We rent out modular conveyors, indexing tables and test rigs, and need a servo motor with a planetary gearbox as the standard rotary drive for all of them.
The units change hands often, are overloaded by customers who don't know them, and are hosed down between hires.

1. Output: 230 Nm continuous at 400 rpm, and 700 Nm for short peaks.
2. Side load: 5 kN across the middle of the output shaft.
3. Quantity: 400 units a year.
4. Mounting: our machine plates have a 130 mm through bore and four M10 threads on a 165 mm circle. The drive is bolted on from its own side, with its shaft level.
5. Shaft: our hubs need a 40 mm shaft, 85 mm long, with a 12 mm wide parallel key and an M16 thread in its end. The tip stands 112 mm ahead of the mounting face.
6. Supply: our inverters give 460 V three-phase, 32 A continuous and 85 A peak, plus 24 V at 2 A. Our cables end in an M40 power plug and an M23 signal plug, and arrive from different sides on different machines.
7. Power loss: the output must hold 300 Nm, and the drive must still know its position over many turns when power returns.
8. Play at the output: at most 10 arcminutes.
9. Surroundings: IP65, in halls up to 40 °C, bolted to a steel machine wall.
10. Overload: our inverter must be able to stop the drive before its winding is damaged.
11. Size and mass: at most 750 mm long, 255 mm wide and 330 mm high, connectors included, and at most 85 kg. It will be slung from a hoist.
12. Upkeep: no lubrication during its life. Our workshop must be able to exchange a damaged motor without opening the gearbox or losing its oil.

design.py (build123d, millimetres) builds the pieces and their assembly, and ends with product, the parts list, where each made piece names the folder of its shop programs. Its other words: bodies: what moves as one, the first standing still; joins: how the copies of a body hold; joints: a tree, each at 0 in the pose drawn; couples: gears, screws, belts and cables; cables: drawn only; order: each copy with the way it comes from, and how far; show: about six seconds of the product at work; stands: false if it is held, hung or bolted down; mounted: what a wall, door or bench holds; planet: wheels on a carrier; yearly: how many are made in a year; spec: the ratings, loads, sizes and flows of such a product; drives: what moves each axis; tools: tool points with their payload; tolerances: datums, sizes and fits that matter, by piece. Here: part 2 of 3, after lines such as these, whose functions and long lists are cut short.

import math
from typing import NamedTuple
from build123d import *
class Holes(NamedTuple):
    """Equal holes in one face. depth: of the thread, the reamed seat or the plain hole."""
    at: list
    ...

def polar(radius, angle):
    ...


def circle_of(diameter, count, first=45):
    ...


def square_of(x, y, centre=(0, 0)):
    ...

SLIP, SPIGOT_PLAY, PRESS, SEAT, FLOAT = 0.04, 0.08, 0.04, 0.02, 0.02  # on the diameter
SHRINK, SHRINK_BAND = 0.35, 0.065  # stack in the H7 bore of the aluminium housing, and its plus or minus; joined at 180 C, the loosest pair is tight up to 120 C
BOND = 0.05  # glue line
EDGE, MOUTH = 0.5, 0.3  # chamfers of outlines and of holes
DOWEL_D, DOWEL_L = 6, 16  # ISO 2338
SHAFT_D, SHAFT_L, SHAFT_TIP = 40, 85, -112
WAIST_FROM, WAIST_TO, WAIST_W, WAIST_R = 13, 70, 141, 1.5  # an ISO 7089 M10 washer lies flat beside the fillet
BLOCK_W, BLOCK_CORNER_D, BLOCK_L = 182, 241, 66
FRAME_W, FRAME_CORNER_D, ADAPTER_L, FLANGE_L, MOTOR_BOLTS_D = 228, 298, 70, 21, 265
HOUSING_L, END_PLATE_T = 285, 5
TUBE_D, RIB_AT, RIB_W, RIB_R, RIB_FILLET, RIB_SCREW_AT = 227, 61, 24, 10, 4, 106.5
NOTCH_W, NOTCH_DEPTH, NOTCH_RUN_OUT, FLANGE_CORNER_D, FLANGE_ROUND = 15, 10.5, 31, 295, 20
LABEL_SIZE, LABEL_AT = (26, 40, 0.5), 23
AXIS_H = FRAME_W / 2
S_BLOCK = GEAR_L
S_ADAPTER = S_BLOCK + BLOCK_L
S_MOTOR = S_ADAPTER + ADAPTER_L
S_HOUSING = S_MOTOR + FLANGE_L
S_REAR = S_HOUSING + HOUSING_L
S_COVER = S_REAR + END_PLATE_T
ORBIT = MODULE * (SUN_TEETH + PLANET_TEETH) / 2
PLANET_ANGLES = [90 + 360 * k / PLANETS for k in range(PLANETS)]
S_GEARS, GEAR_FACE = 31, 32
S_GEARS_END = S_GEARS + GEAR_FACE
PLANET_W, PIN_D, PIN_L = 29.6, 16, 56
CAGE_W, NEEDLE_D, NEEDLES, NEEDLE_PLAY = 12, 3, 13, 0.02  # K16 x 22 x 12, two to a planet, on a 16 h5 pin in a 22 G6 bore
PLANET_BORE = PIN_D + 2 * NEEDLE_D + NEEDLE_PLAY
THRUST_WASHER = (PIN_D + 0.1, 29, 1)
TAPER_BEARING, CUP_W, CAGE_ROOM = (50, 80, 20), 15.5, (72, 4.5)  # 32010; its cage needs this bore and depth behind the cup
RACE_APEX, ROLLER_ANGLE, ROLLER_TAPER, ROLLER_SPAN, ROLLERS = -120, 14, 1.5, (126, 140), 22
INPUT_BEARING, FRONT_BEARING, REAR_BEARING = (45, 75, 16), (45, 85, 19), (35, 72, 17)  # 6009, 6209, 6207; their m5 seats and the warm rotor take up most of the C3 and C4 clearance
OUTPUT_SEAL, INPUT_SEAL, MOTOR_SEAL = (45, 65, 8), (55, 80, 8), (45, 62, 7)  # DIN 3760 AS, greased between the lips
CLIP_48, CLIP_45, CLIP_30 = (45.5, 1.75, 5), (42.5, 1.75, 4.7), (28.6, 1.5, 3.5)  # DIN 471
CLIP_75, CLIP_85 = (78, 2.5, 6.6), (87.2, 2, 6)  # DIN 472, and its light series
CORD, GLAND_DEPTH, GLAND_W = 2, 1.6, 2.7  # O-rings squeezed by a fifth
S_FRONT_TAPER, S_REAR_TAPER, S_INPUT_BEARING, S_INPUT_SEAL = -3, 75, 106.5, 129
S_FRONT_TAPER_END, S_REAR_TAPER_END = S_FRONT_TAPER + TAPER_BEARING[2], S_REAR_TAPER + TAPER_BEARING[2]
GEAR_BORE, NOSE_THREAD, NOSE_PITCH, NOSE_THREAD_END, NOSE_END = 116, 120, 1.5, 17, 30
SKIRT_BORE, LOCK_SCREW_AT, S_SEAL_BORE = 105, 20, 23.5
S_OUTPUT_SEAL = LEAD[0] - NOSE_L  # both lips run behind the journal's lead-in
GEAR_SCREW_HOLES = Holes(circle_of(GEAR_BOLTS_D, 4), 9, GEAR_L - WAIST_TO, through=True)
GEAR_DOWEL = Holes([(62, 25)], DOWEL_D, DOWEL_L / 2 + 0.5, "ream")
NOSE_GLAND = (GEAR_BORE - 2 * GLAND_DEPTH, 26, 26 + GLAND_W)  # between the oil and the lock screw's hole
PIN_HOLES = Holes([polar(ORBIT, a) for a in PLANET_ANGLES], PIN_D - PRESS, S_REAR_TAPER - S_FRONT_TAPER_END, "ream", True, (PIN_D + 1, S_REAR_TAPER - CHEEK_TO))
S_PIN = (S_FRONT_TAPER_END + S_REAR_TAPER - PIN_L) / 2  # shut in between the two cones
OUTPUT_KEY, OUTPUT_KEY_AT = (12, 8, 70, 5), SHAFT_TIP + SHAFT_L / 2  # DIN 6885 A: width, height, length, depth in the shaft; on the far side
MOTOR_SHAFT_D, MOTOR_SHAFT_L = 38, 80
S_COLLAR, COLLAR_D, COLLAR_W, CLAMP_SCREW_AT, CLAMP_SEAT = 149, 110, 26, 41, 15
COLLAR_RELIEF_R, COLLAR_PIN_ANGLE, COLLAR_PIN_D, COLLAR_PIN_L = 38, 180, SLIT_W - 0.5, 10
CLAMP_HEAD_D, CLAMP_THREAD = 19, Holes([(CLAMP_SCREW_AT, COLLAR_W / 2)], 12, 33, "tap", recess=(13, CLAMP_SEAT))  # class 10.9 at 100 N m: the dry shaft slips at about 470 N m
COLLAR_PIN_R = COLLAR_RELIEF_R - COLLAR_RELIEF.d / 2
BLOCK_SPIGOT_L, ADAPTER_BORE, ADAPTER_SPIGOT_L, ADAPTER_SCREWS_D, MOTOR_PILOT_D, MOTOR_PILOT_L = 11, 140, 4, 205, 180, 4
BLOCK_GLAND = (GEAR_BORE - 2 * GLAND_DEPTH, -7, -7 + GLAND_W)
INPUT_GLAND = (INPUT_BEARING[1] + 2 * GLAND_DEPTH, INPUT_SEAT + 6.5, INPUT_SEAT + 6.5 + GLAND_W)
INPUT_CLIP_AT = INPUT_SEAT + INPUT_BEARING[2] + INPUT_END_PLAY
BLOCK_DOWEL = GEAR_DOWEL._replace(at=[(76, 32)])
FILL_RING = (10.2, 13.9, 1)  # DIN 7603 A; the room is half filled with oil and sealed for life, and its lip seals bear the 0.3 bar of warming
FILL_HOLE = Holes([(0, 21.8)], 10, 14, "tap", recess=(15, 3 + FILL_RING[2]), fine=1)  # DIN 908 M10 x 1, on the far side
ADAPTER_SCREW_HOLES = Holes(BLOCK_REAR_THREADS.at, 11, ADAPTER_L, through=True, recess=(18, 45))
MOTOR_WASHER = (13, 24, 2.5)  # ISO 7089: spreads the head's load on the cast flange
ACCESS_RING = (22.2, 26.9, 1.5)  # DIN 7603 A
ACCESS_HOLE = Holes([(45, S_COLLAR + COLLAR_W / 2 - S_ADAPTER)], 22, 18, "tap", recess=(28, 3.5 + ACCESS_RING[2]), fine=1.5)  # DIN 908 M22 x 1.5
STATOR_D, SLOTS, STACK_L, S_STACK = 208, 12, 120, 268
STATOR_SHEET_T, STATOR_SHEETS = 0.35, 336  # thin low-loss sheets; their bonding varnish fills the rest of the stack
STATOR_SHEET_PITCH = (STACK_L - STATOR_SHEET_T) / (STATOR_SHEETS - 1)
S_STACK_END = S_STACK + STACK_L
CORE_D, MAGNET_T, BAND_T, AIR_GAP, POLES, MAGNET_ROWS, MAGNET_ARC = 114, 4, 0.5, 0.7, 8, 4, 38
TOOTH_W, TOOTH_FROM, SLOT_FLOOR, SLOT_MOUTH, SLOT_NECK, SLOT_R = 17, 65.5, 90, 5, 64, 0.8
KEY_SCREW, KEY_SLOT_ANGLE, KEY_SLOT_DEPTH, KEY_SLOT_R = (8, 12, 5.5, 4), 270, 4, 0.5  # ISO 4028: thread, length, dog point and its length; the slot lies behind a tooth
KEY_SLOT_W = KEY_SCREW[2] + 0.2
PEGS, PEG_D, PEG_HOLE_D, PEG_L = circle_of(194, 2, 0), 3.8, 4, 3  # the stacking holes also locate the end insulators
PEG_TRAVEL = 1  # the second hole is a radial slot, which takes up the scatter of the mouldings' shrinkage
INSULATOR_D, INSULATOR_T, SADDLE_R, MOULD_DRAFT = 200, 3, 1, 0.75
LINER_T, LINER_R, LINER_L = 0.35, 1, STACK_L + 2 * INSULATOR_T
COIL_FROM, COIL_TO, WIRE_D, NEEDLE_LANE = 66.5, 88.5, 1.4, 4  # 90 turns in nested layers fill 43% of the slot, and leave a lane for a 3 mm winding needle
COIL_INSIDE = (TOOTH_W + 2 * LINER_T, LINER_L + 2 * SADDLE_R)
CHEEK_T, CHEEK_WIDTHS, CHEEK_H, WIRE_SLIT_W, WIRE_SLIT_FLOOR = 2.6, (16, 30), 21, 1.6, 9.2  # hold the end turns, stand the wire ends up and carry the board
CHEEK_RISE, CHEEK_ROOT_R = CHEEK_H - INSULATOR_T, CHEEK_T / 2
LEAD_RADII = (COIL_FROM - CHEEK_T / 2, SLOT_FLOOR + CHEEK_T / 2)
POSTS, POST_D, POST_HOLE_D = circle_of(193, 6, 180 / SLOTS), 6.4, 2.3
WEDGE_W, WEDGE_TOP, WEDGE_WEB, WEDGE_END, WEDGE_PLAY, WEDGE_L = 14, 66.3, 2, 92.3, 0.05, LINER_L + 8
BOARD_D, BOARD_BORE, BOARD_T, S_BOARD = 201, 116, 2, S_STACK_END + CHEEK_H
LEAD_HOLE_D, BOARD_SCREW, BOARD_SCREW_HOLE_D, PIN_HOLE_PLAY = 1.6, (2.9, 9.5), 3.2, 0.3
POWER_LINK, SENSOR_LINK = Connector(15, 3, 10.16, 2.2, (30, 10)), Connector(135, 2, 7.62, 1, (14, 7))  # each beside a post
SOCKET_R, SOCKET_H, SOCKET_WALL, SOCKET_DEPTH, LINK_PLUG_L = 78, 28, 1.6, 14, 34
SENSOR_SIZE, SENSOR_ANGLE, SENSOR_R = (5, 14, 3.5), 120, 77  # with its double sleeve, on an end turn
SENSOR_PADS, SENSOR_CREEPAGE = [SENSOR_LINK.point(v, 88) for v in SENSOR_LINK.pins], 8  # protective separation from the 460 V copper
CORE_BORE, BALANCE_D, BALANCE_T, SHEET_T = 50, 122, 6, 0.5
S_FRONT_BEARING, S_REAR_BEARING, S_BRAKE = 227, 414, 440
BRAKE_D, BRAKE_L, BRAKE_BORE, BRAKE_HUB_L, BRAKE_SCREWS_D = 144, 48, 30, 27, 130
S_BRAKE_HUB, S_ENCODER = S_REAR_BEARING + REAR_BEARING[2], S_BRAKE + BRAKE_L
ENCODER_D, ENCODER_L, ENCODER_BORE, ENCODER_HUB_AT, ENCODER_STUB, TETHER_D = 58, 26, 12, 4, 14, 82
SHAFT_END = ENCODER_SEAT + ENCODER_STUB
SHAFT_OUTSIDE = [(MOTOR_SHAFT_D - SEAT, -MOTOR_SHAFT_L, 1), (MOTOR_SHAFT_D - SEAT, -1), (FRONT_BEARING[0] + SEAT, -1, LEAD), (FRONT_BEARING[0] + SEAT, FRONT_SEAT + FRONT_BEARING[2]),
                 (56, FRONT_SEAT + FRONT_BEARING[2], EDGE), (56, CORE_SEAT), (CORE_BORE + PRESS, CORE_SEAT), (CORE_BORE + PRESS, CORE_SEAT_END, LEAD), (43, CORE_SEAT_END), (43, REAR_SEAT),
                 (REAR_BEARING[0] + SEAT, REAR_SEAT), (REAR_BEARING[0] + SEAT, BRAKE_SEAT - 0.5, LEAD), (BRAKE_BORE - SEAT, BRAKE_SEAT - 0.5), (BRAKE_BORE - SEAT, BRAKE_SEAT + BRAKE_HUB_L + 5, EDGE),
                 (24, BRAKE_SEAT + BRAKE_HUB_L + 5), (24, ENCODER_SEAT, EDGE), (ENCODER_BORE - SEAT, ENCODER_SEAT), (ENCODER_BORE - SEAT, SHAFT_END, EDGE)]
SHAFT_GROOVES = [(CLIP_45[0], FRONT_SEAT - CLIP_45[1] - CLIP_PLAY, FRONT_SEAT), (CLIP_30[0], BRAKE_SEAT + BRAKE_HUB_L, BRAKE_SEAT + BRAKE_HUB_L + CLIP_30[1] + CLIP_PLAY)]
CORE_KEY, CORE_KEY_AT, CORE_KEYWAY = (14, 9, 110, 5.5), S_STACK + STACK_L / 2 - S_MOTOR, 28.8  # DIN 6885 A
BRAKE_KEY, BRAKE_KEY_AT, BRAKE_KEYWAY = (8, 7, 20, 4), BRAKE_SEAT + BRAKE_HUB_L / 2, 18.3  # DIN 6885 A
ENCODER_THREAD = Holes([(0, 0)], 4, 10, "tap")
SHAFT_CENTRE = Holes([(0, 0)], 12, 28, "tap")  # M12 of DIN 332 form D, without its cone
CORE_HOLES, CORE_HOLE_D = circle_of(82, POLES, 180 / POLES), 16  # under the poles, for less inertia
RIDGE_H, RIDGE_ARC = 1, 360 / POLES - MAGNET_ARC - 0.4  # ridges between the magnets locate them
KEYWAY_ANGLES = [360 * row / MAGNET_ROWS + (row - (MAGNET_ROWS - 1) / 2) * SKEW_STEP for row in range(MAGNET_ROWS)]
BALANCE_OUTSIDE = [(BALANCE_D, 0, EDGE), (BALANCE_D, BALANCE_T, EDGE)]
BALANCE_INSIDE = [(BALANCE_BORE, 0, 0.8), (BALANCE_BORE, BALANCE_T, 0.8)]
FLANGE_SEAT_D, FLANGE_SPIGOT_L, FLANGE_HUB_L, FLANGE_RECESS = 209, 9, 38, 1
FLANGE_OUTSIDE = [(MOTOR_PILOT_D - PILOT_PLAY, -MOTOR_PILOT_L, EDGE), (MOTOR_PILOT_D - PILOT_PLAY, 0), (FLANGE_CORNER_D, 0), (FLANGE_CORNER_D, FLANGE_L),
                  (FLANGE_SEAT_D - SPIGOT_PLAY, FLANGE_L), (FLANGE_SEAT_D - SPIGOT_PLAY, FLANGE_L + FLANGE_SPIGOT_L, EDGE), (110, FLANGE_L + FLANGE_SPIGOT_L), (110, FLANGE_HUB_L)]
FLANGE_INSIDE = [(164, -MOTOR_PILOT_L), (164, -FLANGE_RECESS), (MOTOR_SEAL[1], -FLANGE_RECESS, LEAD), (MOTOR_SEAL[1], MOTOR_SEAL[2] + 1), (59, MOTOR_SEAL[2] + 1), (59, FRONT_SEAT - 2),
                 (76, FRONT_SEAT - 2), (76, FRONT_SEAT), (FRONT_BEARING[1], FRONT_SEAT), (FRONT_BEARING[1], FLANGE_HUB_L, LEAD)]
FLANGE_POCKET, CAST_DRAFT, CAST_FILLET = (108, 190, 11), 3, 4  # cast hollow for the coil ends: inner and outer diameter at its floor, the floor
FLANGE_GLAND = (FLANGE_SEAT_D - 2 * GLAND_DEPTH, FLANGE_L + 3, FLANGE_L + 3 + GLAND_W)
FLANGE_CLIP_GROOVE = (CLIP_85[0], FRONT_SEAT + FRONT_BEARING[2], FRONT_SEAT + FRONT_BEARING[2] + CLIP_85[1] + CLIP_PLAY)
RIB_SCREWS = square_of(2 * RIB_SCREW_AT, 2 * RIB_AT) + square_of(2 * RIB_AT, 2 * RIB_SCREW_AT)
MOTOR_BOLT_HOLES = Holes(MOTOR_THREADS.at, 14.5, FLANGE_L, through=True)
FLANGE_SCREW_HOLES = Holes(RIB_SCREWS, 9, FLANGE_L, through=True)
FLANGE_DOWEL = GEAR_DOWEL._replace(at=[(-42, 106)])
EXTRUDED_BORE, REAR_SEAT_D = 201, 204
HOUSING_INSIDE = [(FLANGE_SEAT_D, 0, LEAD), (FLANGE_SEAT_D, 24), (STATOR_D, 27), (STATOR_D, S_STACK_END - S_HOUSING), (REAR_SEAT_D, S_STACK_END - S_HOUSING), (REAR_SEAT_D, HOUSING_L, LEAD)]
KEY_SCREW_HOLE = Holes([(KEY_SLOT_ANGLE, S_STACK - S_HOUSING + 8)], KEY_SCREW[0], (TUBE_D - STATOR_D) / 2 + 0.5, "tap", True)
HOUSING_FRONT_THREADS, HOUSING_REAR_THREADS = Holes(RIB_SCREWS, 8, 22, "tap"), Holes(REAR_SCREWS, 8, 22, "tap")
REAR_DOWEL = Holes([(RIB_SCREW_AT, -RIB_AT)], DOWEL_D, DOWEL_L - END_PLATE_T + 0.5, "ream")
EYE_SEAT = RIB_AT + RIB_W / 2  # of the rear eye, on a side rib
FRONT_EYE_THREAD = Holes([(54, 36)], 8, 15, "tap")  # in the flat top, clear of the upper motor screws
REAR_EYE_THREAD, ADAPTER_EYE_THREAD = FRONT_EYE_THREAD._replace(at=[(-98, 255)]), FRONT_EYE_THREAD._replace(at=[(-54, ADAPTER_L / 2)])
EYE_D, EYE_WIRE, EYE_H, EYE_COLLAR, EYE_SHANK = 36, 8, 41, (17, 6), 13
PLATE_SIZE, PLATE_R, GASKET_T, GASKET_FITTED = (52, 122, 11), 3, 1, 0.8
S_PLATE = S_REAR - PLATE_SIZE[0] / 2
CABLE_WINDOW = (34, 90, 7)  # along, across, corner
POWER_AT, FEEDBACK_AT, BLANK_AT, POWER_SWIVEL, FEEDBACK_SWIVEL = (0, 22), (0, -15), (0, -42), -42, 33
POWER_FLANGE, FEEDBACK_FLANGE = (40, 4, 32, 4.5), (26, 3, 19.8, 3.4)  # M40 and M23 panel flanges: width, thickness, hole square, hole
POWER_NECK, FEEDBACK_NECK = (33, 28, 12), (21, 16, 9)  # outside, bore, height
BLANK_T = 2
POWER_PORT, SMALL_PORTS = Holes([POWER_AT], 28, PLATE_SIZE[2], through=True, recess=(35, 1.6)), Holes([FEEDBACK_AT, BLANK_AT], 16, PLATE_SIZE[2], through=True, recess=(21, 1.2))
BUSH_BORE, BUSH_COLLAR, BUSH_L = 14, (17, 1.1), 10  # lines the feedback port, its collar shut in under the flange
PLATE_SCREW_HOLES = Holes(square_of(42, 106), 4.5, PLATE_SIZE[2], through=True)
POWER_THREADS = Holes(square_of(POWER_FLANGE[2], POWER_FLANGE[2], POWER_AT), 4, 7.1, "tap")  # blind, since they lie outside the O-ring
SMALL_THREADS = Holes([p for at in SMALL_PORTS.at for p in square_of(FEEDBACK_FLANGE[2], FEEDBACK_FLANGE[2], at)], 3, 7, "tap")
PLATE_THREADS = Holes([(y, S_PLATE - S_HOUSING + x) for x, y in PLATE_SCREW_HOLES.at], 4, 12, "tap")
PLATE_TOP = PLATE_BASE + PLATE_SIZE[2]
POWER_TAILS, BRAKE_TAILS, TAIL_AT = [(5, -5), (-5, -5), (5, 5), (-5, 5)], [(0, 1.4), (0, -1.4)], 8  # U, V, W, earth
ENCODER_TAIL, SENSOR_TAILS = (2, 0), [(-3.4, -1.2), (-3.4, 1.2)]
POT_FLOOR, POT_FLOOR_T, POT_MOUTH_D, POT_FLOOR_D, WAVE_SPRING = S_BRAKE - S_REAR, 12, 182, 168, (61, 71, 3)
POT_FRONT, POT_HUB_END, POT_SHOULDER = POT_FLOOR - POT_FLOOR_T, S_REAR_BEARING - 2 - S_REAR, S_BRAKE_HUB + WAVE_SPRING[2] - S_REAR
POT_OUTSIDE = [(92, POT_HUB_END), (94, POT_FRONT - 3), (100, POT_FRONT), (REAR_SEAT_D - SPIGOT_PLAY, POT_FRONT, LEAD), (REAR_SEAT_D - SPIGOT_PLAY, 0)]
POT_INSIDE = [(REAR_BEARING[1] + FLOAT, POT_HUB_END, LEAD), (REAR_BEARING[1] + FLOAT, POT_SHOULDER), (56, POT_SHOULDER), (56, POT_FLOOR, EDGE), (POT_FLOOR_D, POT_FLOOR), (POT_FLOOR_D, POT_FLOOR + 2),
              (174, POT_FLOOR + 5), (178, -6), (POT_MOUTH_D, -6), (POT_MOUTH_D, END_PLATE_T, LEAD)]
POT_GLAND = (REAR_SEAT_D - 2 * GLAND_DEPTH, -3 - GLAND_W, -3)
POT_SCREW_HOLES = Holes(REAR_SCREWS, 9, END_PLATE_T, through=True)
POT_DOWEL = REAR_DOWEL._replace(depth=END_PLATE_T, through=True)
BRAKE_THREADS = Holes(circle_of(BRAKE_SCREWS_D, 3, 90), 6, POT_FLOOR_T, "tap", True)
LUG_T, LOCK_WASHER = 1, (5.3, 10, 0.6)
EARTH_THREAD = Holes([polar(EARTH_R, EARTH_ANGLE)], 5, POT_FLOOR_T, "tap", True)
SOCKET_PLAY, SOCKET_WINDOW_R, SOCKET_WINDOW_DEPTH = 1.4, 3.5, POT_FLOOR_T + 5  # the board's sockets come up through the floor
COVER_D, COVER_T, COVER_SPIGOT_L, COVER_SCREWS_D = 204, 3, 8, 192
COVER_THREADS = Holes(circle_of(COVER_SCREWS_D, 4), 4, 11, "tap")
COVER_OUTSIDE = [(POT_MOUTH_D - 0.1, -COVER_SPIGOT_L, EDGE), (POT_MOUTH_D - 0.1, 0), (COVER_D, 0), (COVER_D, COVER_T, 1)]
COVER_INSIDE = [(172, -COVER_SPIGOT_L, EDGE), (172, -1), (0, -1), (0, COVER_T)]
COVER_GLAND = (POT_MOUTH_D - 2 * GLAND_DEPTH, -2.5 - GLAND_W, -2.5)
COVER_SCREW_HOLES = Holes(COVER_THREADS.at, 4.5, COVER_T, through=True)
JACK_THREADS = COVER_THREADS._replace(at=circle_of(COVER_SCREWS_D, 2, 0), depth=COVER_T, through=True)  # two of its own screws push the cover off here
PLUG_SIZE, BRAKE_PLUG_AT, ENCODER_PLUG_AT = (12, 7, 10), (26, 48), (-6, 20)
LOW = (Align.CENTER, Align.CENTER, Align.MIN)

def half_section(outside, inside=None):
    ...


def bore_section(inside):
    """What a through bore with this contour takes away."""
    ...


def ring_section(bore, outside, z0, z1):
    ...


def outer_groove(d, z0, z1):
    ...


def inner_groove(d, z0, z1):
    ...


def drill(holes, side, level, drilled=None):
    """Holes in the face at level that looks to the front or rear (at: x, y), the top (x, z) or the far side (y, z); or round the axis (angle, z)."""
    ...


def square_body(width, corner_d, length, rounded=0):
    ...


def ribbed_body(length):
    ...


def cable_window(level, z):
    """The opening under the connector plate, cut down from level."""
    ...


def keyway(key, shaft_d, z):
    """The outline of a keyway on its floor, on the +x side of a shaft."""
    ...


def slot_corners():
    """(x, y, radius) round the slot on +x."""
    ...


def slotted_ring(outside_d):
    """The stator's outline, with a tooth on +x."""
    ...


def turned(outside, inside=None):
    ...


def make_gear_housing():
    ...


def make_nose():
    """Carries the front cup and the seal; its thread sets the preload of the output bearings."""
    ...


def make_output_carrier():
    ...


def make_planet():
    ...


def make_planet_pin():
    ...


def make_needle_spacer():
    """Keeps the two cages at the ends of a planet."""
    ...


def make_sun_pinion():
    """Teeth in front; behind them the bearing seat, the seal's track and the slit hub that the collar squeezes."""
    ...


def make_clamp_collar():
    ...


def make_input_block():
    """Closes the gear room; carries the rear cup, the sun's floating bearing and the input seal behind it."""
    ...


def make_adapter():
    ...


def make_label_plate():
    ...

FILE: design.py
# Motor

def flange_pocket():
    """The section of the cast hollow behind the motor flange."""
    inner, outer, floor = FLANGE_POCKET
    top = FLANGE_HUB_L + 10
    lean = (top - floor) * math.tan(math.radians(CAST_DRAFT))
    with BuildSketch(Plane.XZ) as sketch:
        Polygon((inner / 2, floor), (outer / 2, floor), (outer / 2 + lean, top), (inner / 2 - lean, top), align=None)
        fillet(sketch.vertices().group_by(Axis.Y)[0], CAST_FILLET)
    return sketch.sketch


def notch_corners():
    """Round the notch for a screw's head in the +x side: from outside along its straight flank, round the head, and out along its slope."""
    head, end = Vector(RIB_SCREW_AT, RIB_AT), Vector(FRAME_W / 2, NOTCH_RUN_OUT)
    reach = end - head
    slope = head + (reach.normalized() * NOTCH_W / 2).rotate(Axis.Z, -math.degrees(math.acos(NOTCH_W / 2 / reach.length)))
    flank_end = head + Vector(0, NOTCH_W / 2)
    return flank_end + Vector(NOTCH_W, 0), flank_end, slope, end + (end - slope).normalized() * 4


def make_motor_flange():
    with BuildPart() as piece:
        add(square_body(FRAME_W, FLANGE_CORNER_D, FLANGE_L, FLANGE_ROUND))
        revolve(half_section(FLANGE_OUTSIDE[:2], [(0, -MOTOR_PILOT_L), (0, 0)]), Axis.Z)
        revolve(half_section(FLANGE_OUTSIDE[4:], [(0, FLANGE_L), (0, FLANGE_HUB_L)]), Axis.Z)
        revolve(flange_pocket(), Axis.Z, mode=Mode.SUBTRACT)
        revolve(bore_section(FLANGE_INSIDE), Axis.Z, mode=Mode.SUBTRACT)
        outer_groove(*FLANGE_GLAND)
        inner_groove(*FLANGE_CLIP_GROOVE)
        drill(MOTOR_BOLT_HOLES, "front", 0)
        drill(FLANGE_SCREW_HOLES, "front", 0)
        drill(FLANGE_DOWEL, "rear", FLANGE_L)
        with BuildSketch(mode=Mode.PRIVATE) as notch:  # for the head of a housing screw
            with BuildLine():
                mouth, flank_end, slope, run_out = notch_corners()
                RadiusArc(flank_end, slope, -NOTCH_W / 2)
                Polyline(slope, run_out, mouth, flank_end)
            make_face()
        with BuildSketch():
            with PolarLocations(0, 4):
                add(notch.sketch)
            mirror(about=Plane.XZ)
        extrude(amount=NOTCH_DEPTH, mode=Mode.SUBTRACT)
    return piece.part


def make_stator_housing():
    with BuildPart() as piece:
        add(ribbed_body(HOUSING_L))
        revolve(bore_section(HOUSING_INSIDE), Axis.Z, mode=Mode.SUBTRACT)
        extrude(cable_window(FRAME_W / 2, S_PLATE - S_HOUSING), 26, mode=Mode.SUBTRACT)
        drill(HOUSING_FRONT_THREADS, "front", 0)
        drill(FLANGE_DOWEL, "front", 0)
        drill(HOUSING_REAR_THREADS, "rear", HOUSING_L)
        drill(REAR_DOWEL, "rear", HOUSING_L)
        drill(PLATE_THREADS, "top", FRAME_W / 2)
        drill(FRONT_EYE_THREAD, "top", FRAME_W / 2)
        drill(REAR_EYE_THREAD, "top", EYE_SEAT)
        drill(KEY_SCREW_HOLE, "round", TUBE_D / 2)
    return piece.part


def make_lamination():
    with BuildPart() as piece:
        extrude(slotted_ring(STATOR_D + SHRINK), STATOR_SHEET_T)
        with BuildSketch():
            with PolarLocations(STATOR_D / 2, 1, KEY_SLOT_ANGLE):
                RectangleRounded(2 * KEY_SLOT_DEPTH, KEY_SLOT_W, KEY_SLOT_R)
            with Locations(PEGS[0]):
                Circle(PEG_HOLE_D / 2)
            with Locations(PEGS[1]):
                SlotCenterToCenter(PEG_TRAVEL, PEG_HOLE_D)
        extrude(amount=STATOR_SHEET_T, mode=Mode.SUBTRACT)
    return piece.part


def cheek_section(plane, centre, width, roots):
    """A drafted cheek on a strip of the insulator's plate; roots: the sides (-1, 1) on which a fillet joins the two."""
    low, high = (centre + side * (width / 2 + CHEEK_ROOT_R * (side in roots)) for side in (-1, 1))
    with BuildSketch(plane) as sketch:
        with Locations((centre, INSULATOR_T)):
            Trapezoid(width, CHEEK_RISE, 90 - MOULD_DRAFT, align=(Align.CENTER, Align.MIN))
        with Locations((low, 0)):
            Rectangle(high - low, INSULATOR_T, align=Align.MIN)
        for side in roots:
            fillet(sketch.vertices().sort_by_distance((centre + side * width / 2, INSULATOR_T))[0], CHEEK_ROOT_R)
    return sketch.sketch


def cheek(u, width, face_root, end_roots=()):
    """Across the tooth on +x, at u from the axis; filleted on the face that looks away from the coil, and at its ends if the plate has room."""
    with BuildPart() as wall:
        extrude(cheek_section(Plane.XZ, u, CHEEK_T, (face_root,)), width, both=True)
        extrude(cheek_section(Plane.YZ, 0, width, end_roots), INSULATOR_D, mode=Mode.INTERSECT)
    return wall.part


def make_end_insulator():
    """A moulded ring on each end of the stack. Every tooth has a rounded saddle between two slit cheeks with filleted roots; six posts take the board's screws."""
    spread = CHEEK_RISE * math.tan(math.radians(MOULD_DRAFT))
    with BuildPart() as tooth:
        with BuildSketch(Plane.YZ.offset(TOOTH_FROM)):
            with Locations((0, INSULATOR_T - SADDLE_R)):
                RectangleRounded(TOOTH_W, 4 * SADDLE_R, SADDLE_R)
        extrude(amount=LEAD_RADII[1] - TOOTH_FROM)
        add(cheek(LEAD_RADII[0], CHEEK_WIDTHS[0], -1))
        add(cheek(LEAD_RADII[1], CHEEK_WIDTHS[1], 1, (-1, 1)))
        with BuildSketch(Plane.XZ) as cradle:  # the fillets between saddle and cheeks
            with Locations((sum(LEAD_RADII) / 2, INSULATOR_T)):
                Rectangle(LEAD_RADII[1] - LEAD_RADII[0], SADDLE_R + CHEEK_ROOT_R, align=(Align.CENTER, Align.MIN))
                with Locations((0, SADDLE_R)):
                    Trapezoid(SLOT_FLOOR - COIL_FROM + 2 * spread, CHEEK_RISE - SADDLE_R, 90 + MOULD_DRAFT, align=(Align.CENTER, Align.MIN), mode=Mode.SUBTRACT)
            fillet(cradle.vertices().group_by(Axis.Y)[1], CHEEK_ROOT_R)
        extrude(amount=TOOTH_W / 2 - SADDLE_R, both=True)
        with BuildSketch(Plane.YZ):
            with Locations((0, WIRE_SLIT_FLOOR)):
                Trapezoid(WIRE_SLIT_W + 2 * spread, CHEEK_RISE, 90 + MOULD_DRAFT, align=(Align.CENTER, Align.MIN))
        extrude(amount=INSULATOR_D / 2, mode=Mode.SUBTRACT)
    with BuildPart() as piece:
        extrude(slotted_ring(INSULATOR_D), INSULATOR_T)
        with PolarLocations(0, SLOTS):
            add(tooth.part)
        with Locations([(*p, INSULATOR_T) for p in POSTS]):
            Cone(POST_D / 2, POST_D / 2 - spread, CHEEK_RISE, align=LOW)
        with Locations(POSTS):
            Cone(POST_HOLE_D / 2 + CHEEK_H * math.tan(math.radians(MOULD_DRAFT)), POST_HOLE_D / 2, CHEEK_H, align=LOW, mode=Mode.SUBTRACT)
        with Locations([(*p, -PEG_L) for p in PEGS]):
            add(turned([(PEG_D, 0, EDGE), (PEG_D, PEG_L)]))
    return piece.part


def liner_corners(inset):
    """The line that lies inset from the walls of the slot on +x: under one tooth's shoe, round the slot, and under the other's."""
    wall = [Vector(c[:2]) for c in slot_corners()[1:-1]]
    inward = [(b - a).normalized().rotate(Axis.Z, -90) for a, b in zip(wall, wall[1:])]
    return [p + (a + b) * (inset / (1 + a.dot(b))) for p, a, b in zip(wall, [inward[0], *inward], [*inward, inward[-1]])]


def make_slot_liner():
    with BuildPart() as piece:
        with BuildSketch():
            with BuildLine():
                outer = FilletPolyline(*liner_corners(0), radius=LINER_R + LINER_T)
                inner = FilletPolyline(*liner_corners(LINER_T), radius=LINER_R)
                Line(outer @ 0, inner @ 0)
                Line(outer @ 1, inner @ 1)
            make_face()
        extrude(amount=LINER_L, dir=(0, 0, 1))
    return piece.part


def wedge_corners():
    lip, shoe = liner_corners(LINER_T + WEDGE_PLAY)[:2]
    tip = lip + (shoe - lip) * ((WEDGE_W / 2 - lip.Y) / (shoe.Y - lip.Y))
    half = [(lip.X, lip.Y), (tip.X, tip.Y), (WEDGE_TOP, tip.Y), (WEDGE_TOP, WEDGE_WEB / 2), (WEDGE_END, WEDGE_WEB / 2)]
    return [*[(x, -y) for x, y in half], *half[::-1]]


def make_slot_wedge():
    """A T that is pushed in after winding: its head shuts the slot over the liner's lips, and its web parts the two phases."""
    with BuildPart() as piece:
        with BuildSketch():
            Polygon(*wedge_corners(), align=None)
        extrude(amount=WEDGE_L)
    return piece.part


def make_winding_board():
    """Joins the coils in star, four in parallel to a phase, and carries the sockets of power and sensor."""
    holes = [([p for r in LEAD_RADII for p in circle_of(2 * r, SLOTS, 0)], LEAD_HOLE_D), (POSTS, BOARD_SCREW_HOLE_D), (SENSOR_PADS, SENSOR_LINK.pin_d + PIN_HOLE_PLAY),
             *[([link.point(v, SOCKET_R) for v in link.pins], link.pin_d + PIN_HOLE_PLAY) for link in (POWER_LINK, SENSOR_LINK)]]
    with BuildPart() as piece:
        with BuildSketch():
            Circle(BOARD_D / 2)
            Circle(BOARD_BORE / 2, mode=Mode.SUBTRACT)
            for places, d in holes:
                with Locations(places):
                    Circle(d / 2, mode=Mode.SUBTRACT)
        extrude(amount=BOARD_T)
    return piece.part


def make_motor_shaft():
    with BuildPart() as piece:
        revolve(half_section(SHAFT_OUTSIDE), Axis.Z)
        for groove in SHAFT_GROOVES:
            outer_groove(*groove)
        extrude(keyway(CORE_KEY, CORE_BORE, CORE_KEY_AT), CORE_KEY[1], mode=Mode.SUBTRACT)
        extrude(keyway(BRAKE_KEY, BRAKE_BORE, BRAKE_KEY_AT), BRAKE_KEY[1], mode=Mode.SUBTRACT)
        drill(SHAFT_CENTRE, "front", -MOTOR_SHAFT_L)
        drill(ENCODER_THREAD, "rear", SHAFT_END)
    return piece.part


def make_rotor_lamination():
    with BuildSketch() as ridge:
        Circle(CORE_D / 2 + RIDGE_H)
        Polygon((0, 0), polar(CORE_D, -RIDGE_ARC / 2), polar(CORE_D, RIDGE_ARC / 2), align=None, mode=Mode.INTERSECT)
    with BuildPart() as piece:
        with BuildSketch():
            Circle(CORE_D / 2)
            with PolarLocations(0, POLES):
                add(ridge.sketch)
            Circle((CORE_BORE - PRESS) / 2, mode=Mode.SUBTRACT)
            with Locations(CORE_HOLES):
                Circle(CORE_HOLE_D / 2, mode=Mode.SUBTRACT)
            for angle in KEYWAY_ANGLES:
                RectangleRounded(CORE_KEYWAY, CORE_KEY[0], KEY_SLOT_R, rotation=angle, align=(Align.MIN, Align.CENTER), mode=Mode.SUBTRACT)
        extrude(amount=SHEET_T)
    return piece.part


def make_balance_plate():
    with BuildPart() as piece:
        revolve(half_section(BALANCE_OUTSIDE, BALANCE_INSIDE), Axis.Z)
    return piece.part


def socket_window(link):
    """The opening for a socket, on the front of the rear housing's floor."""
    with BuildSketch(Plane.XY.offset(POT_FRONT)) as sketch:
        with Locations(link.point(0, SOCKET_R)):
            RectangleRounded(*link.size(SOCKET_WALL + SOCKET_PLAY), SOCKET_WINDOW_R, rotation=link.angle + 90)
    return sketch.sketch


def make_rear_housing():
    """A pot inside the stator housing for rear bearing, brake and encoder; its rim is the motor's end plate."""
    with BuildPart() as piece:
        add(ribbed_body(END_PLATE_T))
        revolve(half_section(POT_OUTSIDE), Axis.Z)
        revolve(bore_section(POT_INSIDE), Axis.Z, mode=Mode.SUBTRACT)
        outer_groove(*POT_GLAND)
        extrude(cable_window(REAR_SEAT_D / 2, S_PLATE - S_REAR), 30, mode=Mode.SUBTRACT)
        for holes in (POT_SCREW_HOLES, POT_DOWEL, COVER_THREADS):
            drill(holes, "rear", END_PLATE_T)
        for holes in (BRAKE_THREADS, EARTH_THREAD):
            drill(holes, "rear", POT_FLOOR)
        for link in (POWER_LINK, SENSOR_LINK):
            extrude(socket_window(link), SOCKET_WINDOW_DEPTH, mode=Mode.SUBTRACT)
    return piece.part

def make_rear_cover():
    with BuildPart() as piece:
        revolve(half_section(COVER_OUTSIDE, COVER_INSIDE), Axis.Z)
        outer_groove(*COVER_GLAND)
        drill(COVER_SCREW_HOLES, "rear", COVER_T)
        drill(JACK_THREADS, "rear", COVER_T)
    return piece.part


def make_connector_plate():
    with BuildPart() as piece:
        with BuildSketch():
            RectangleRounded(*PLATE_SIZE[:2], PLATE_R)
        extrude(amount=PLATE_SIZE[2])
        chamfer(piece.edges().group_by(Axis.Z)[-1], EDGE)
        for holes in (POWER_PORT, SMALL_PORTS, PLATE_SCREW_HOLES, POWER_THREADS, SMALL_THREADS):
            drill(holes, "rear", PLATE_SIZE[2])
    return piece.part


def make_plate_gasket():
    with BuildPart() as piece:
        with BuildSketch():
            RectangleRounded(*PLATE_SIZE[:2], PLATE_R)
            RectangleRounded(*CABLE_WINDOW, mode=Mode.SUBTRACT)
            with Locations(PLATE_SCREW_HOLES.at):
                Circle(PLATE_SCREW_HOLES.d / 2, mode=Mode.SUBTRACT)
        extrude(amount=GASKET_T)
    return piece.part


def panel_flange(width, square, hole):
    with BuildSketch() as sketch:
        RectangleRounded(width, width, (width - square) / 2)
        with Locations(square_of(square, square)):
            Circle(hole / 2, mode=Mode.SUBTRACT)
    return sketch.sketch


def make_blanking_plate():
    """Closes the spare M23 port."""
    with BuildPart() as piece:
        extrude(panel_flange(FEEDBACK_FLANGE[0], *FEEDBACK_FLANGE[2:]), BLANK_T)
    return piece.part


# Bought parts

def make_screw(d, length):
    """ISO 4762."""
    head, key = {3: (5.5, 2.5), 4: (7, 3), 5: (8.5, 4), 6: (10, 5), 8: (13, 6), 10: (16, 8), 12: (18, 10)}[d]
    with BuildPart() as piece:
        revolve(half_section([(d, -length, min(0.12 * d, 0.6)), (d, 0), (head, 0), (head, d, 0.09 * d)]), Axis.Z)
        with BuildSketch(Plane.XY.offset(d)):
            RegularPolygon(key / 2, 6, major_radius=False)
        extrude(amount=-0.55 * d, mode=Mode.SUBTRACT)
    return piece.part


def make_set_screw(d, length):
    """ISO 4026."""
    with BuildPart() as piece:
        revolve(half_section([(d, -length, 0.6), (d, 0)]), Axis.Z)
        with BuildSketch():
            RegularPolygon(d / 4, 6, major_radius=False)
        extrude(amount=-0.9 * d, mode=Mode.SUBTRACT)
    return piece.part


def make_key_screw(d, length, dog_d, dog_l):
    """ISO 4028."""
    with BuildPart() as piece:
        revolve(half_section([(dog_d, -length, MOUTH), (dog_d, dog_l - length), (d, dog_l - length, 0.6), (d, 0, 0.6)]), Axis.Z)
        with BuildSketch():
            RegularPolygon(d / 4, 6, major_radius=False)
        extrude(amount=-d / 2, mode=Mode.SUBTRACT)
    return piece.part


def make_tapping_screw(d, length):
    """Pan head with a cross recess."""
    with BuildPart() as piece:
        revolve(half_section([(d, -length, (0.8 * d, 0.4 * d)), (d, 0), (5.5, 0), (5.5, 2.4, 1)]), Axis.Z)
        with BuildSketch(Plane.XY.offset(2.4)):
            for angle in (0, 90):
                Rectangle(d, 0.7, rotation=angle)
        extrude(amount=-1.5, mode=Mode.SUBTRACT)
    return piece.part


def make_screw_plug(d, length, head, height, key):
    """DIN 908."""
    with BuildPart() as piece:
        revolve(half_section([(d, -length, 0.8), (d, 0), (head, 0), (head, height, EDGE)]), Axis.Z)
        with BuildSketch(Plane.XY.offset(height)):
            RegularPolygon(key / 2, 6, major_radius=False)
        extrude(amount=-0.75 * key, mode=Mode.SUBTRACT)
    return piece.part


def make_dowel(d, length):
    """ISO 2338."""
    return turned([(d, 0, d / 10), (d, length, d / 10)])


def make_flat_ring(bore, outside, thickness):
    with BuildPart() as piece:
        revolve(ring_section(bore, outside, 0, thickness), Axis.Z)
    return piece.part


def make_key(width, height, length, _):
    """Lies on z = 0, along x."""
    with BuildPart() as piece:
        with BuildSketch():
            SlotOverall(length, width)
        extrude(amount=height)
        chamfer(piece.edges().filter_by(Plane.XY), MOUTH)
    return piece.part


def make_o_ring(bore, cord):
    with BuildPart() as piece:
        Torus((bore + cord) / 2, cord / 2)
    return piece.part


def make_lip_seal(bore, outside, width):
    """Open toward +z, with a dust lip at its back."""
    lips = bore - 0.4
    return turned([(outside, 0), (outside, width, 0.8)],
                  [(lips, 0), (lips, 0.6), (bore + 2, 1.5), (bore + 2, width - 4), (lips, width - 2.5), (lips, width - 2), (bore + 3, width - 1), (bore + 6, width - 1), (bore + 6, 2.5), (outside - 5, 2.5), (outside - 5, width)])


def make_circlip(groove, thickness, width, in_bore=False):
    way = -1 if in_bore else 1
    with BuildPart() as piece:
        with BuildSketch():
            add(Face(Wire.make_circle(groove / 2 + width * (not in_bore)), [Wire.make_circle(groove / 2 - width * in_bore)]))
            eyes = [(groove / 2 + way * 0.75 * width, side * (2 + 0.6 * width)) for side in (1, -1)]
            with Locations(eyes):
                Circle(0.55 * width)
                Circle(1.1, mode=Mode.SUBTRACT)
            Rectangle(groove, 4, align=(Align.MIN, Align.CENTER), mode=Mode.SUBTRACT)
        extrude(amount=thickness)
    return piece.part


def make_inner_ring(bore, outside, width):
    """With its balls."""
    span = outside - bore
    with BuildPart() as piece:
        revolve(half_section([(bore + 0.3 * span, 0), (bore + 0.3 * span, width)], [(bore, 0, 1), (bore, width, 1)]), Axis.Z)
        with Locations((0, 0, width / 2)):
            with PolarLocations((bore + outside) / 4, 10):
                Sphere(0.14 * span, rotation=(0, 90, 0))
    return piece.part


def make_outer_ring(bore, outside, width, sealed=True):
    """With its raceway, and both shields if it has them."""
    span = outside - bore
    lip, land = bore + 0.3 * span + 0.1, outside - 0.3 * span
    seals = [corner for z in (0.6, width - 1.6) for corner in ((land, z), (lip, z), (lip, z + 1), (land, z + 1))] if sealed else []
    with BuildPart() as piece:
        revolve(half_section([(outside, 0, 1), (outside, width, 1)], [(land, 0), *seals, (land, width)]), Axis.Z)
        with Locations((0, 0, width / 2)):
            Torus((bore + outside) / 4, 0.14 * span + 0.04, mode=Mode.SUBTRACT)
    return piece.part


def race_d(z, angle):
    return 2 * (z - RACE_APEX) * math.tan(math.radians(angle))


def make_bearing_cone():
    """With its rollers; the small end is at z = 0."""
    bore, _, width = TAPER_BEARING
    race = ROLLER_ANGLE - ROLLER_TAPER + 0.2
    roller = turned([(2 * s * math.tan(math.radians(ROLLER_TAPER)) - 0.04, s) for s in ROLLER_SPAN])
    with BuildPart() as piece:
        revolve(half_section([(58, 0), (58, 2), (race_d(2.5, race), 2.5), (race_d(17, race), 17), (67, 17), (67, width)], [(bore, 0, 1), (bore, width, 1)]), Axis.Z)
        add([Rot(0, 0, 360 * k / ROLLERS) * Location((0, 0, RACE_APEX), (0, ROLLER_ANGLE, 0)) * roller for k in range(ROLLERS)])
    return piece.part


def make_bearing_cup():
    return turned([(TAPER_BEARING[1], 0, 1), (TAPER_BEARING[1], CUP_W, MOUTH)], [(race_d(z, ROLLER_ANGLE + ROLLER_TAPER), z) for z in (0, CUP_W)])


def make_needle_cage():
    with BuildPart() as piece:
        for z in (0, CAGE_W - 1):
            revolve(ring_section(PIN_D + 0.4, PLANET_BORE - 0.4, z, z + 1), Axis.Z)
        with Locations((0, 0, 1)):
            with PolarLocations((PIN_D + NEEDLE_D) / 2, NEEDLES):
                Cylinder(NEEDLE_D / 2, CAGE_W - 2, align=LOW)
    return piece.part


def make_wave_spring():
    """Drawn 0.3 into what it presses on."""
    bore, outside, fitted = WAVE_SPRING
    rise = fitted + 0.3 - 0.6
    wave = [(outside / 2 * k / 2, rise * (k % 2 == 0)) for k in range(-3, 4)]
    with BuildPart() as piece:
        with BuildSketch(Plane.XZ):
            with BuildLine():
                lower = Spline(*wave)
                upper = Spline(*[(x, z + 0.6) for x, z in wave])
                Line(lower @ 0, upper @ 0)
                Line(lower @ 1, upper @ 1)
            make_face()
        extrude(amount=outside, both=True)
        revolve(ring_section(bore, outside, -1, fitted + 1), Axis.Z, mode=Mode.INTERSECT)
    return piece.part


def coil_build(u):
    """How thick the winding lies on its tooth, at u from the axis."""
    return u * math.tan(math.pi / SLOTS) - NEEDLE_LANE / 2 / math.cos(math.pi / SLOTS) - COIL_INSIDE[0] / 2


def make_coil():
    """Round the tooth on +x, z = 0 in the middle of the stack; both ends of its wire rise through the cheeks' slits to the board."""
    low, top = STACK_L / 2 + WIRE_SLIT_FLOOR + 0.6 * WIRE_D, STACK_L / 2 + CHEEK_H + BOARD_T + 1.5
    with BuildPart() as piece:
        for u in (COIL_FROM, COIL_TO):
            with BuildSketch(Plane.YZ.offset(u)):
                RectangleRounded(*[size + 2 * coil_build(u) for size in COIL_INSIDE], coil_build(u) + SADDLE_R)
        loft(ruled=True)
        with BuildSketch(Plane.YZ):
            RectangleRounded(*COIL_INSIDE, SADDLE_R)
        extrude(amount=COIL_TO, mode=Mode.SUBTRACT)
        fillet(piece.faces().sort_by(Axis.X)[0].inner_wires()[0].edges(), CHEEK_ROOT_R)  # the first turns lie on the inner cheeks' roots
        with BuildLine(Plane.XZ):
            FilletPolyline((LEAD_RADII[0], top), (LEAD_RADII[0], low), (LEAD_RADII[1], low), (LEAD_RADII[1], top), radius=1)
        with BuildSketch(Plane.XY.offset(top)):
            with Locations((LEAD_RADII[0], 0)):
                Circle(WIRE_D / 2)
        sweep()
    return piece.part


def make_magnet():
    with BuildPart() as piece:
        revolve(ring_section(CORE_D + 2 * BOND, CORE_D + 2 * MAGNET_T, 0, STACK_L / MAGNET_ROWS - 0.1), Axis.Z, MAGNET_ARC)
    return piece.part


def make_sensor():
    with BuildPart() as piece:
        Box(*SENSOR_SIZE, align=LOW)
    return piece.part


def plug_body(size=PLUG_SIZE, grow=0.0):
    """A plug's outline with its keying rib."""
    with BuildSketch() as sketch:
        Rectangle(size[0] + grow, size[1] + grow)
        with Locations((2, -size[1] / 2)):
            Rectangle(2 + grow, 1.6 + grow)
    return sketch.sketch


def make_plug(size=PLUG_SIZE):
    with BuildPart() as piece:
        extrude(plug_body(size), size[2])
        chamfer(piece.edges().group_by(Axis.Z)[0], MOUTH)
    return piece.part


def make_socket(link):
    """Stands on the board at z = 0, with its solder pins through it."""
    with BuildPart() as piece:
        with BuildSketch():
            RectangleRounded(*link.size(SOCKET_WALL), SOCKET_WALL)
        extrude(amount=SOCKET_H)
        chamfer(piece.edges().group_by(Axis.Z)[-1], MOUTH)
        extrude(Pos(0, 0, SOCKET_H) * plug_body(link.plug, -PRESS), -SOCKET_DEPTH, mode=Mode.SUBTRACT)
        with BuildSketch():
            with Locations([(v, 0) for v in link.pins]):
                Circle(link.pin_d / 2)
        extrude(amount=-BOARD_T - 1)
    return piece.part


def make_brake_body():
    """Flange, three spacers, armature and magnet body with its socket; z = 0 is its mounting face."""
    with BuildPart() as piece:
        revolve(ring_section(60, BRAKE_D, 0, 5), Axis.Z)
        revolve(ring_section(56, BRAKE_D, 13.2, 19.2), Axis.Z)
        revolve(half_section([(BRAKE_D, 19.5), (BRAKE_D, BRAKE_L, 1)], [(56, 19.5), (56, BRAKE_L, 1)]), Axis.Z)
        with Locations(BRAKE_THREADS.at):
            Cylinder(5.5, 20, align=LOW)
            Cylinder(3.3, BRAKE_L, align=LOW, mode=Mode.SUBTRACT)
        drill(Holes(circle_of(TETHER_D, 3, 30), 3, 8, "tap"), "rear", BRAKE_L)
        extrude(Pos(*BRAKE_PLUG_AT, BRAKE_L - 4) * plug_body(grow=-PRESS), 4, mode=Mode.SUBTRACT)
    return piece.part


def make_brake_disc():
    """Keyed hub and lined disc."""
    start = S_BRAKE_HUB - S_BRAKE
    with BuildPart() as piece:
        revolve(half_section([(44, start, EDGE), (44, 7), (80, 7), (80, 5.1), (116, 5.1), (116, 13.1), (80, 13.1), (80, 11), (44, 11), (44, start + BRAKE_HUB_L, EDGE)],
                             [(BRAKE_BORE, start, EDGE), (BRAKE_BORE, start + BRAKE_HUB_L, EDGE)]), Axis.Z)
        Box(BRAKE_KEYWAY, BRAKE_KEY[0], 3 * BRAKE_HUB_L, align=(Align.MIN, Align.CENTER, Align.CENTER), mode=Mode.SUBTRACT)
    return piece.part


def make_encoder_body():
    """With its three-legged spring tether and its socket; z = 0 under the tether's feet."""
    with BuildPart() as piece:
        revolve(half_section([(ENCODER_D, 6), (ENCODER_D, 16, EDGE), (ENCODER_D - 4, 16), (ENCODER_D - 4, ENCODER_L, 1)], [(20.1, 6), (20.1, ENCODER_L, EDGE)]), Axis.Z)
        with BuildSketch(Plane.XZ) as leg:
            Polygon((22, 5.4), (33, 5.4), (35, 0), (46, 0), (46, 0.6), (35.4, 0.6), (33.4, 6), (22, 6), align=None)
        for k in range(3):
            extrude(leg.sketch.rotate(Axis.Z, 30 + 120 * k), 5, both=True)
        with Locations(circle_of(TETHER_D, 3, 30)):
            Cylinder(1.7, 4, mode=Mode.SUBTRACT)
        extrude(Pos(*ENCODER_PLUG_AT, ENCODER_L - 5) * plug_body(grow=-PRESS), 5, mode=Mode.SUBTRACT)
    return piece.part


def make_encoder_hub():
    floor = ENCODER_HUB_AT + ENCODER_STUB + 1
    return turned([(20, ENCODER_HUB_AT), (20, ENCODER_L)],
                  [(ENCODER_BORE, ENCODER_HUB_AT, 0.8), (ENCODER_BORE, floor), (4.5, floor), (4.5, floor + 3), (9, floor + 3), (9, ENCODER_L)])


def make_earth_lug():
    """Ring lug whose barrel is bent up, on +y."""
    with BuildPart() as piece:
        with BuildSketch():
            with Locations((0, 4.5)):
                SlotCenterToCenter(9, 8.5, rotation=90)
            Circle(LOCK_WASHER[0] / 2, mode=Mode.SUBTRACT)
        extrude(amount=LUG_T)
        with Locations((0, 9.5)):
            Cylinder(2.8, 10, align=LOW)
    return piece.part


def make_cable_bush():
    """z = 0 under its collar."""
    (collar, top), shank = BUSH_COLLAR, SMALL_PORTS.d - 0.1
    return turned([(shank, -BUSH_L, MOUTH), (shank, 0), (collar, 0), (collar, top)], [(BUSH_BORE, -BUSH_L, MOUTH), (BUSH_BORE, top, MOUTH)])


def make_lifting_eye():
    with BuildPart() as piece:
        revolve(half_section([(FRONT_EYE_THREAD.d, -EYE_SHANK, 0.6), (FRONT_EYE_THREAD.d, 0), (EYE_COLLAR[0], 0), (EYE_COLLAR[0], EYE_COLLAR[1] - 3), (EYE_WIRE + 3, EYE_COLLAR[1] + 2)]), Axis.Z)
        with Locations((0, 0, EYE_H - EYE_D / 2)):
            Torus((EYE_D - EYE_WIRE) / 2, EYE_WIRE / 2, rotation=(90, 0, 0))
    return piece.part


def make_receptacle_flange(flange, neck):
    with BuildPart() as piece:
        extrude(panel_flange(flange[0], *flange[2:]), flange[1])
        Cylinder(neck[0] / 2, neck[2], align=LOW)
        Cylinder(neck[1] / 2, neck[2], align=LOW, mode=Mode.SUBTRACT)
    return piece.part


def make_receptacle_head(neck, body_d, height, barrel, mouth, pins, tails, swivel, back=0, lug=None):
    """An elbow that swivels in its flange. barrel: its turned contour; mouth: bore and depth; pins and tails: (x, y, d);
    back: how far a square back stands behind the swivel's axis; lug: the section of a short rib on the barrel."""
    outside, bore, base = neck
    top, length = height + body_d / 2, barrel[-1][1]
    along = Plane((0, 0, height), x_dir=(0, 0, 1), z_dir=(*polar(1, 180 + swivel), 0))
    with BuildPart() as piece:
        revolve(half_section([(bore, 3, EDGE), (bore, base), (outside + 2, base), (outside + 2, base + 5), (body_d, base + 8), (body_d, top, 2)],
                             [(bore - 4, 3), (bore - 4, TAIL_AT + 6), (0, TAIL_AT + 6), (0, top)]), Axis.Z)
        add(along * turned(barrel))
        with BuildSketch(Plane.XY.offset(top - 6)):  # flat back over the bend
            Rectangle(0.85 * body_d, 0.45 * body_d, rotation=180 + swivel, align=(Align.MIN, Align.CENTER))
        extrude(amount=6)
        if back:
            with BuildSketch(Plane.XY.offset(top)):
                RectangleRounded(back, body_d - 1, 4, rotation=swivel, align=(Align.MIN, Align.CENTER))
            extrude(amount=TAIL_AT + 6 - top)
        if lug:
            revolve(along * Rot(0, 0, -90) * ring_section(*lug), Axis(along.origin, along.z_dir), 50)
        with BuildSketch(along.offset(length)):
            Circle(mouth[0] / 2)
        extrude(amount=-mouth[1], mode=Mode.SUBTRACT)
        with BuildSketch(along.offset(length - mouth[1])):
            for x, y, d in pins:
                with Locations((x, y)):
                    Circle(d / 2)
            with Locations((mouth[0] / 2, 0)):  # key
                Rectangle(3, 2.5)
        extrude(amount=mouth[1] - 4)
        with BuildSketch(Plane.XY.offset(TAIL_AT)):
            for x, y, d in tails:
                with Locations((x, y)):
                    Circle(d / 2)
        extrude(amount=6)
    return piece.part


def make_power_head():
    barrel = [(37, 0), (37, 30), (41, 30, EDGE), (41, 35, MOUTH), (40, 35), (40, 50), (41, 50, MOUTH), (41, 53, MOUTH), (36, 53), (36, 56), (39, 56, EDGE), (39, 70, 1)]
    pins = [(*p, 3.6) for p in circle_of(20, 4)] + [(0, 11, 2), (0, -11, 2)]
    return make_receptacle_head(POWER_NECK, 38, 37, barrel, (34, 18), pins, [(*p, 5) for p in POWER_TAILS] + [(*p, 2) for p in BRAKE_TAILS], POWER_SWIVEL, lug=(35, 42, 22, 26))


def make_feedback_head():
    barrel = [(24, 0), (24, 20), (26, 20, EDGE), (26, 26, EDGE), (21, 26), (21, 28), (23, 28, EDGE), (23, 38, EDGE)]
    pins = [(*p, 1) for p in circle_of(13, 11, 16) + circle_of(6.5, 5, 0) + [(0, 0)]]
    return make_receptacle_head(FEEDBACK_NECK, 25, 24, barrel, (19, 12), pins, [(*ENCODER_TAIL, 5)] + [(*p, 1.4) for p in SENSOR_TAILS], FEEDBACK_SWIVEL, back=17)


# Places

def spot(x, y, station):
    """A point given about the drive's axis, in the product's frame."""
    return [station, x, AXIS_H + y]


def at(station, xy=(0, 0), turn=0):
    return Location(Plane.YZ.offset(station).shift_origin(tuple(spot(*xy, station)))) * Rot(0, 0, turn)


def reversed_at(station, xy=(0, 0)):
    return at(station, xy) * Rot(180, 0, 0)


def upright(station, x, y, turn=0):
    return Location(tuple(spot(x, y, station)), (0, 0, turn))


def on_plate(xy, lift=0.0):
    return Location((S_PLATE + xy[0], xy[1], PLATE_TOP + lift))


def key_at(key, shaft_d, station):
    return at(station, (shaft_d / 2 - key[3], 0)) * Rot(0, 90, 0)


def link_at(link, station):
    return at(station, link.point(0, SOCKET_R), link.angle + 90)


def on_end_turn():
    """The sensor's place, on the sloping top of a coil's rear end."""
    return at(S_STACK + (STACK_L + COIL_INSIDE[1]) / 2 + coil_build(SENSOR_R), polar(SENSOR_R, SENSOR_ANGLE), SENSOR_ANGLE) * Rot(0, -180 / SLOTS, 0)


def middle(groove):
    return (groove[1] + groove[2]) / 2


if __name__ == "__main__":
    planet, pin, cage, spacer, washer = make_planet(), make_planet_pin(), make_needle_cage(), make_needle_spacer(), make_flat_ring(*THRUST_WASHER)
    cone, cup, dowel, clip_45 = make_bearing_cone(), make_bearing_cup(), make_dowel(DOWEL_D, DOWEL_L), make_circlip(*CLIP_45)
    lamination, insulator, liner, coil = make_lamination(), make_end_insulator(), make_slot_liner(), make_coil()
    magnet, balance_plate, eye, plug, port_ring = make_magnet(), make_balance_plate(), make_lifting_eye(), make_plug(), make_o_ring(18, 1.5)
    rotor_sheet, wedge, board_screw, motor_washer = make_rotor_lamination(), make_slot_wedge(), make_tapping_screw(*BOARD_SCREW), make_flat_ring(*MOTOR_WASHER)
    m3x6, m3x8, m4x10, m4x12, m4x20, m6x60 = make_screw(3, 6), make_screw(3, 8), make_screw(4, 10), make_screw(4, 12), make_screw(4, 20), make_screw(6, 60)
    m8x25, m8x30, m10x45, m12x45 = make_screw(8, 25), make_screw(8, 30), make_screw(10, 45), make_screw(12, 45)
    fill_seat = at(S_BLOCK + FILL_HOLE.at[0][1], (BLOCK_W / 2 - FILL_HOLE.recess[1], 0)) * Rot(0, 90, 0)
    access_seat = upright(S_COLLAR + COLLAR_W / 2, ACCESS_HOLE.at[0][0], FRAME_W / 2 - ACCESS_HOLE.recess[1])
    s_planet = S_GEARS + (GEAR_FACE - PLANET_W) / 2
    assembly = Compound(children=[
        at(0) * make_gear_housing(),  # Gear housing-1
        at(0) * make_nose(),  # Nose-1
        at(middle(NOSE_GLAND)) * make_o_ring(112.5, CORD),  # Nose O-ring-1
        upright(LOCK_SCREW_AT, 0, (GEAR_BORE - SLIP) / 2 + 12) * make_set_screw(5, 12),  # Nose lock screw-1
        at(S_OUTPUT_SEAL) * make_lip_seal(*OUTPUT_SEAL),  # Output seal-1
        at(0) * make_output_carrier(),  # Output carrier-1
        key_at(OUTPUT_KEY, SHAFT_D, OUTPUT_KEY_AT) * make_key(*OUTPUT_KEY),  # Output key-1
        *[place * cone for place in (at(S_FRONT_TAPER), reversed_at(S_REAR_TAPER_END))],  # Output bearing cone
        *[place * cup for place in (at(S_FRONT_TAPER), reversed_at(S_REAR_TAPER_END))],  # Output bearing cup
        *[at(s_planet, polar(ORBIT, a), a) * planet for a in PLANET_ANGLES],  # Planet
        *[at(s_planet + z, p) * cage for p in PIN_HOLES.at for z in (0, PLANET_W - CAGE_W)],  # Needle cage
        *[at(s_planet + CAGE_W, p) * spacer for p in PIN_HOLES.at],  # Needle spacer
        *[at(s, p) * washer for p in PIN_HOLES.at for s in (S_GEARS, S_GEARS_END - THRUST_WASHER[2])],  # Thrust washer
        *[at(S_PIN, p) * pin for p in PIN_HOLES.at],  # Planet pin
        at(S_BLOCK) * make_input_block(),  # Input block-1
        at(S_BLOCK + middle(BLOCK_GLAND)) * make_o_ring(112.5, CORD),  # Block O-ring-1
        *[reversed_at(WAIST_TO, p) * m8x25 for p in GEAR_SCREW_HOLES.at],  # Gear housing screw
        fill_seat * make_flat_ring(*FILL_RING),  # Fill ring-1
        fill_seat * Pos(0, 0, FILL_RING[2]) * make_screw_plug(10, 8, 14, 3, 5),  # Fill plug-1
        upright(S_BLOCK + LABEL_AT, 0, BLOCK_W / 2) * make_label_plate(),  # Label plate-1
        at(S_GEARS, turn=PLANET_ANGLES[0]) * make_sun_pinion(),  # Sun pinion-1
        at(S_INPUT_BEARING) * make_inner_ring(*INPUT_BEARING),  # Input bearing inner-1
        at(S_INPUT_BEARING) * make_outer_ring(*INPUT_BEARING, sealed=False),  # Input bearing outer-1
        at(S_BLOCK + middle(INPUT_GLAND)) * make_o_ring(74.5, CORD),  # Input O-ring-1
        at(S_BLOCK + INPUT_CLIP_AT) * make_circlip(*CLIP_75, True),  # Input retaining ring-1
        *[at(s - CLIP_45[1]) * clip_45 for s in (S_INPUT_BEARING, S_FRONT_BEARING)],  # Shaft circlip
        reversed_at(S_INPUT_SEAL + INPUT_SEAL[2]) * make_lip_seal(*INPUT_SEAL),  # Input seal-1
        at(S_COLLAR) * make_clamp_collar(),  # Clamp collar-1
        at(S_COLLAR + COLLAR_W / 2, polar(COLLAR_PIN_R, COLLAR_PIN_ANGLE), COLLAR_PIN_ANGLE) * Rot(0, -90, 0) * make_dowel(COLLAR_PIN_D, COLLAR_PIN_L),  # Collar pin-1
        at(S_COLLAR + COLLAR_W, turn=90) * make_circlip(*CLIP_48),  # Collar circlip-1
        upright(S_COLLAR + COLLAR_W / 2, CLAMP_SCREW_AT, CLAMP_SEAT) * make_screw(CLAMP_THREAD.d, 30),  # Clamp screw-1
        at(S_ADAPTER) * make_adapter(),  # Adapter-1
        *[at(S_MOTOR - ADAPTER_SCREW_HOLES.recess[1], p) * m10x45 for p in ADAPTER_SCREW_HOLES.at],  # Adapter screw
        access_seat * make_flat_ring(*ACCESS_RING),  # Access ring-1
        access_seat * Pos(0, 0, ACCESS_RING[2]) * make_screw_plug(22, 12, 27, 4, 10),  # Access plug-1
        *[at(s - DOWEL_L / 2, h.at[0]) * dowel for s, h in ((S_BLOCK, GEAR_DOWEL), (S_ADAPTER, BLOCK_DOWEL), (S_HOUSING, FLANGE_DOWEL))],  # Dowel
        at(S_COVER - DOWEL_L, REAR_DOWEL.at[0]) * dowel,  # Dowel-4
        at(S_MOTOR) * make_motor_flange(),  # Motor flange-1
        *[at(S_HOUSING, p) * motor_washer for p in MOTOR_BOLT_HOLES.at],  # Motor washer
        *[at(S_HOUSING + MOTOR_WASHER[2], p) * m12x45 for p in MOTOR_BOLT_HOLES.at],  # Motor screw
        *[reversed_at(S_MOTOR + NOTCH_DEPTH, p) * m8x30 for p in RIB_SCREWS],  # Flange screw
        at(S_MOTOR + middle(FLANGE_GLAND)) * make_o_ring(205.5, CORD),  # Flange O-ring-1
        reversed_at(S_MOTOR + 1 + MOTOR_SEAL[2]) * make_lip_seal(*MOTOR_SEAL),  # Motor seal-1
        at(S_FRONT_BEARING) * make_inner_ring(*FRONT_BEARING),  # Front bearing inner-1
        at(S_FRONT_BEARING) * make_outer_ring(*FRONT_BEARING),  # Front bearing outer-1
        at(S_FRONT_BEARING + FRONT_BEARING[2]) * make_circlip(*CLIP_85, True),  # Front retaining ring-1
        at(S_HOUSING) * make_stator_housing(),  # Stator housing-1
        *[at(S_STACK + k * STATOR_SHEET_PITCH) * lamination for k in range(STATOR_SHEETS)],  # Stator lamination
        at(S_HOUSING + KEY_SCREW_HOLE.at[0][1], polar(TUBE_D / 2 - 0.2, KEY_SLOT_ANGLE), KEY_SLOT_ANGLE) * Rot(0, 90, 0) * make_key_screw(*KEY_SCREW),  # Stator key screw-1
        *[place * insulator for place in (reversed_at(S_STACK), at(S_STACK_END))],  # End insulator
        *[at(S_STACK - INSULATOR_T, turn=360 * (k + 0.5) / SLOTS) * liner for k in range(SLOTS)],  # Slot liner
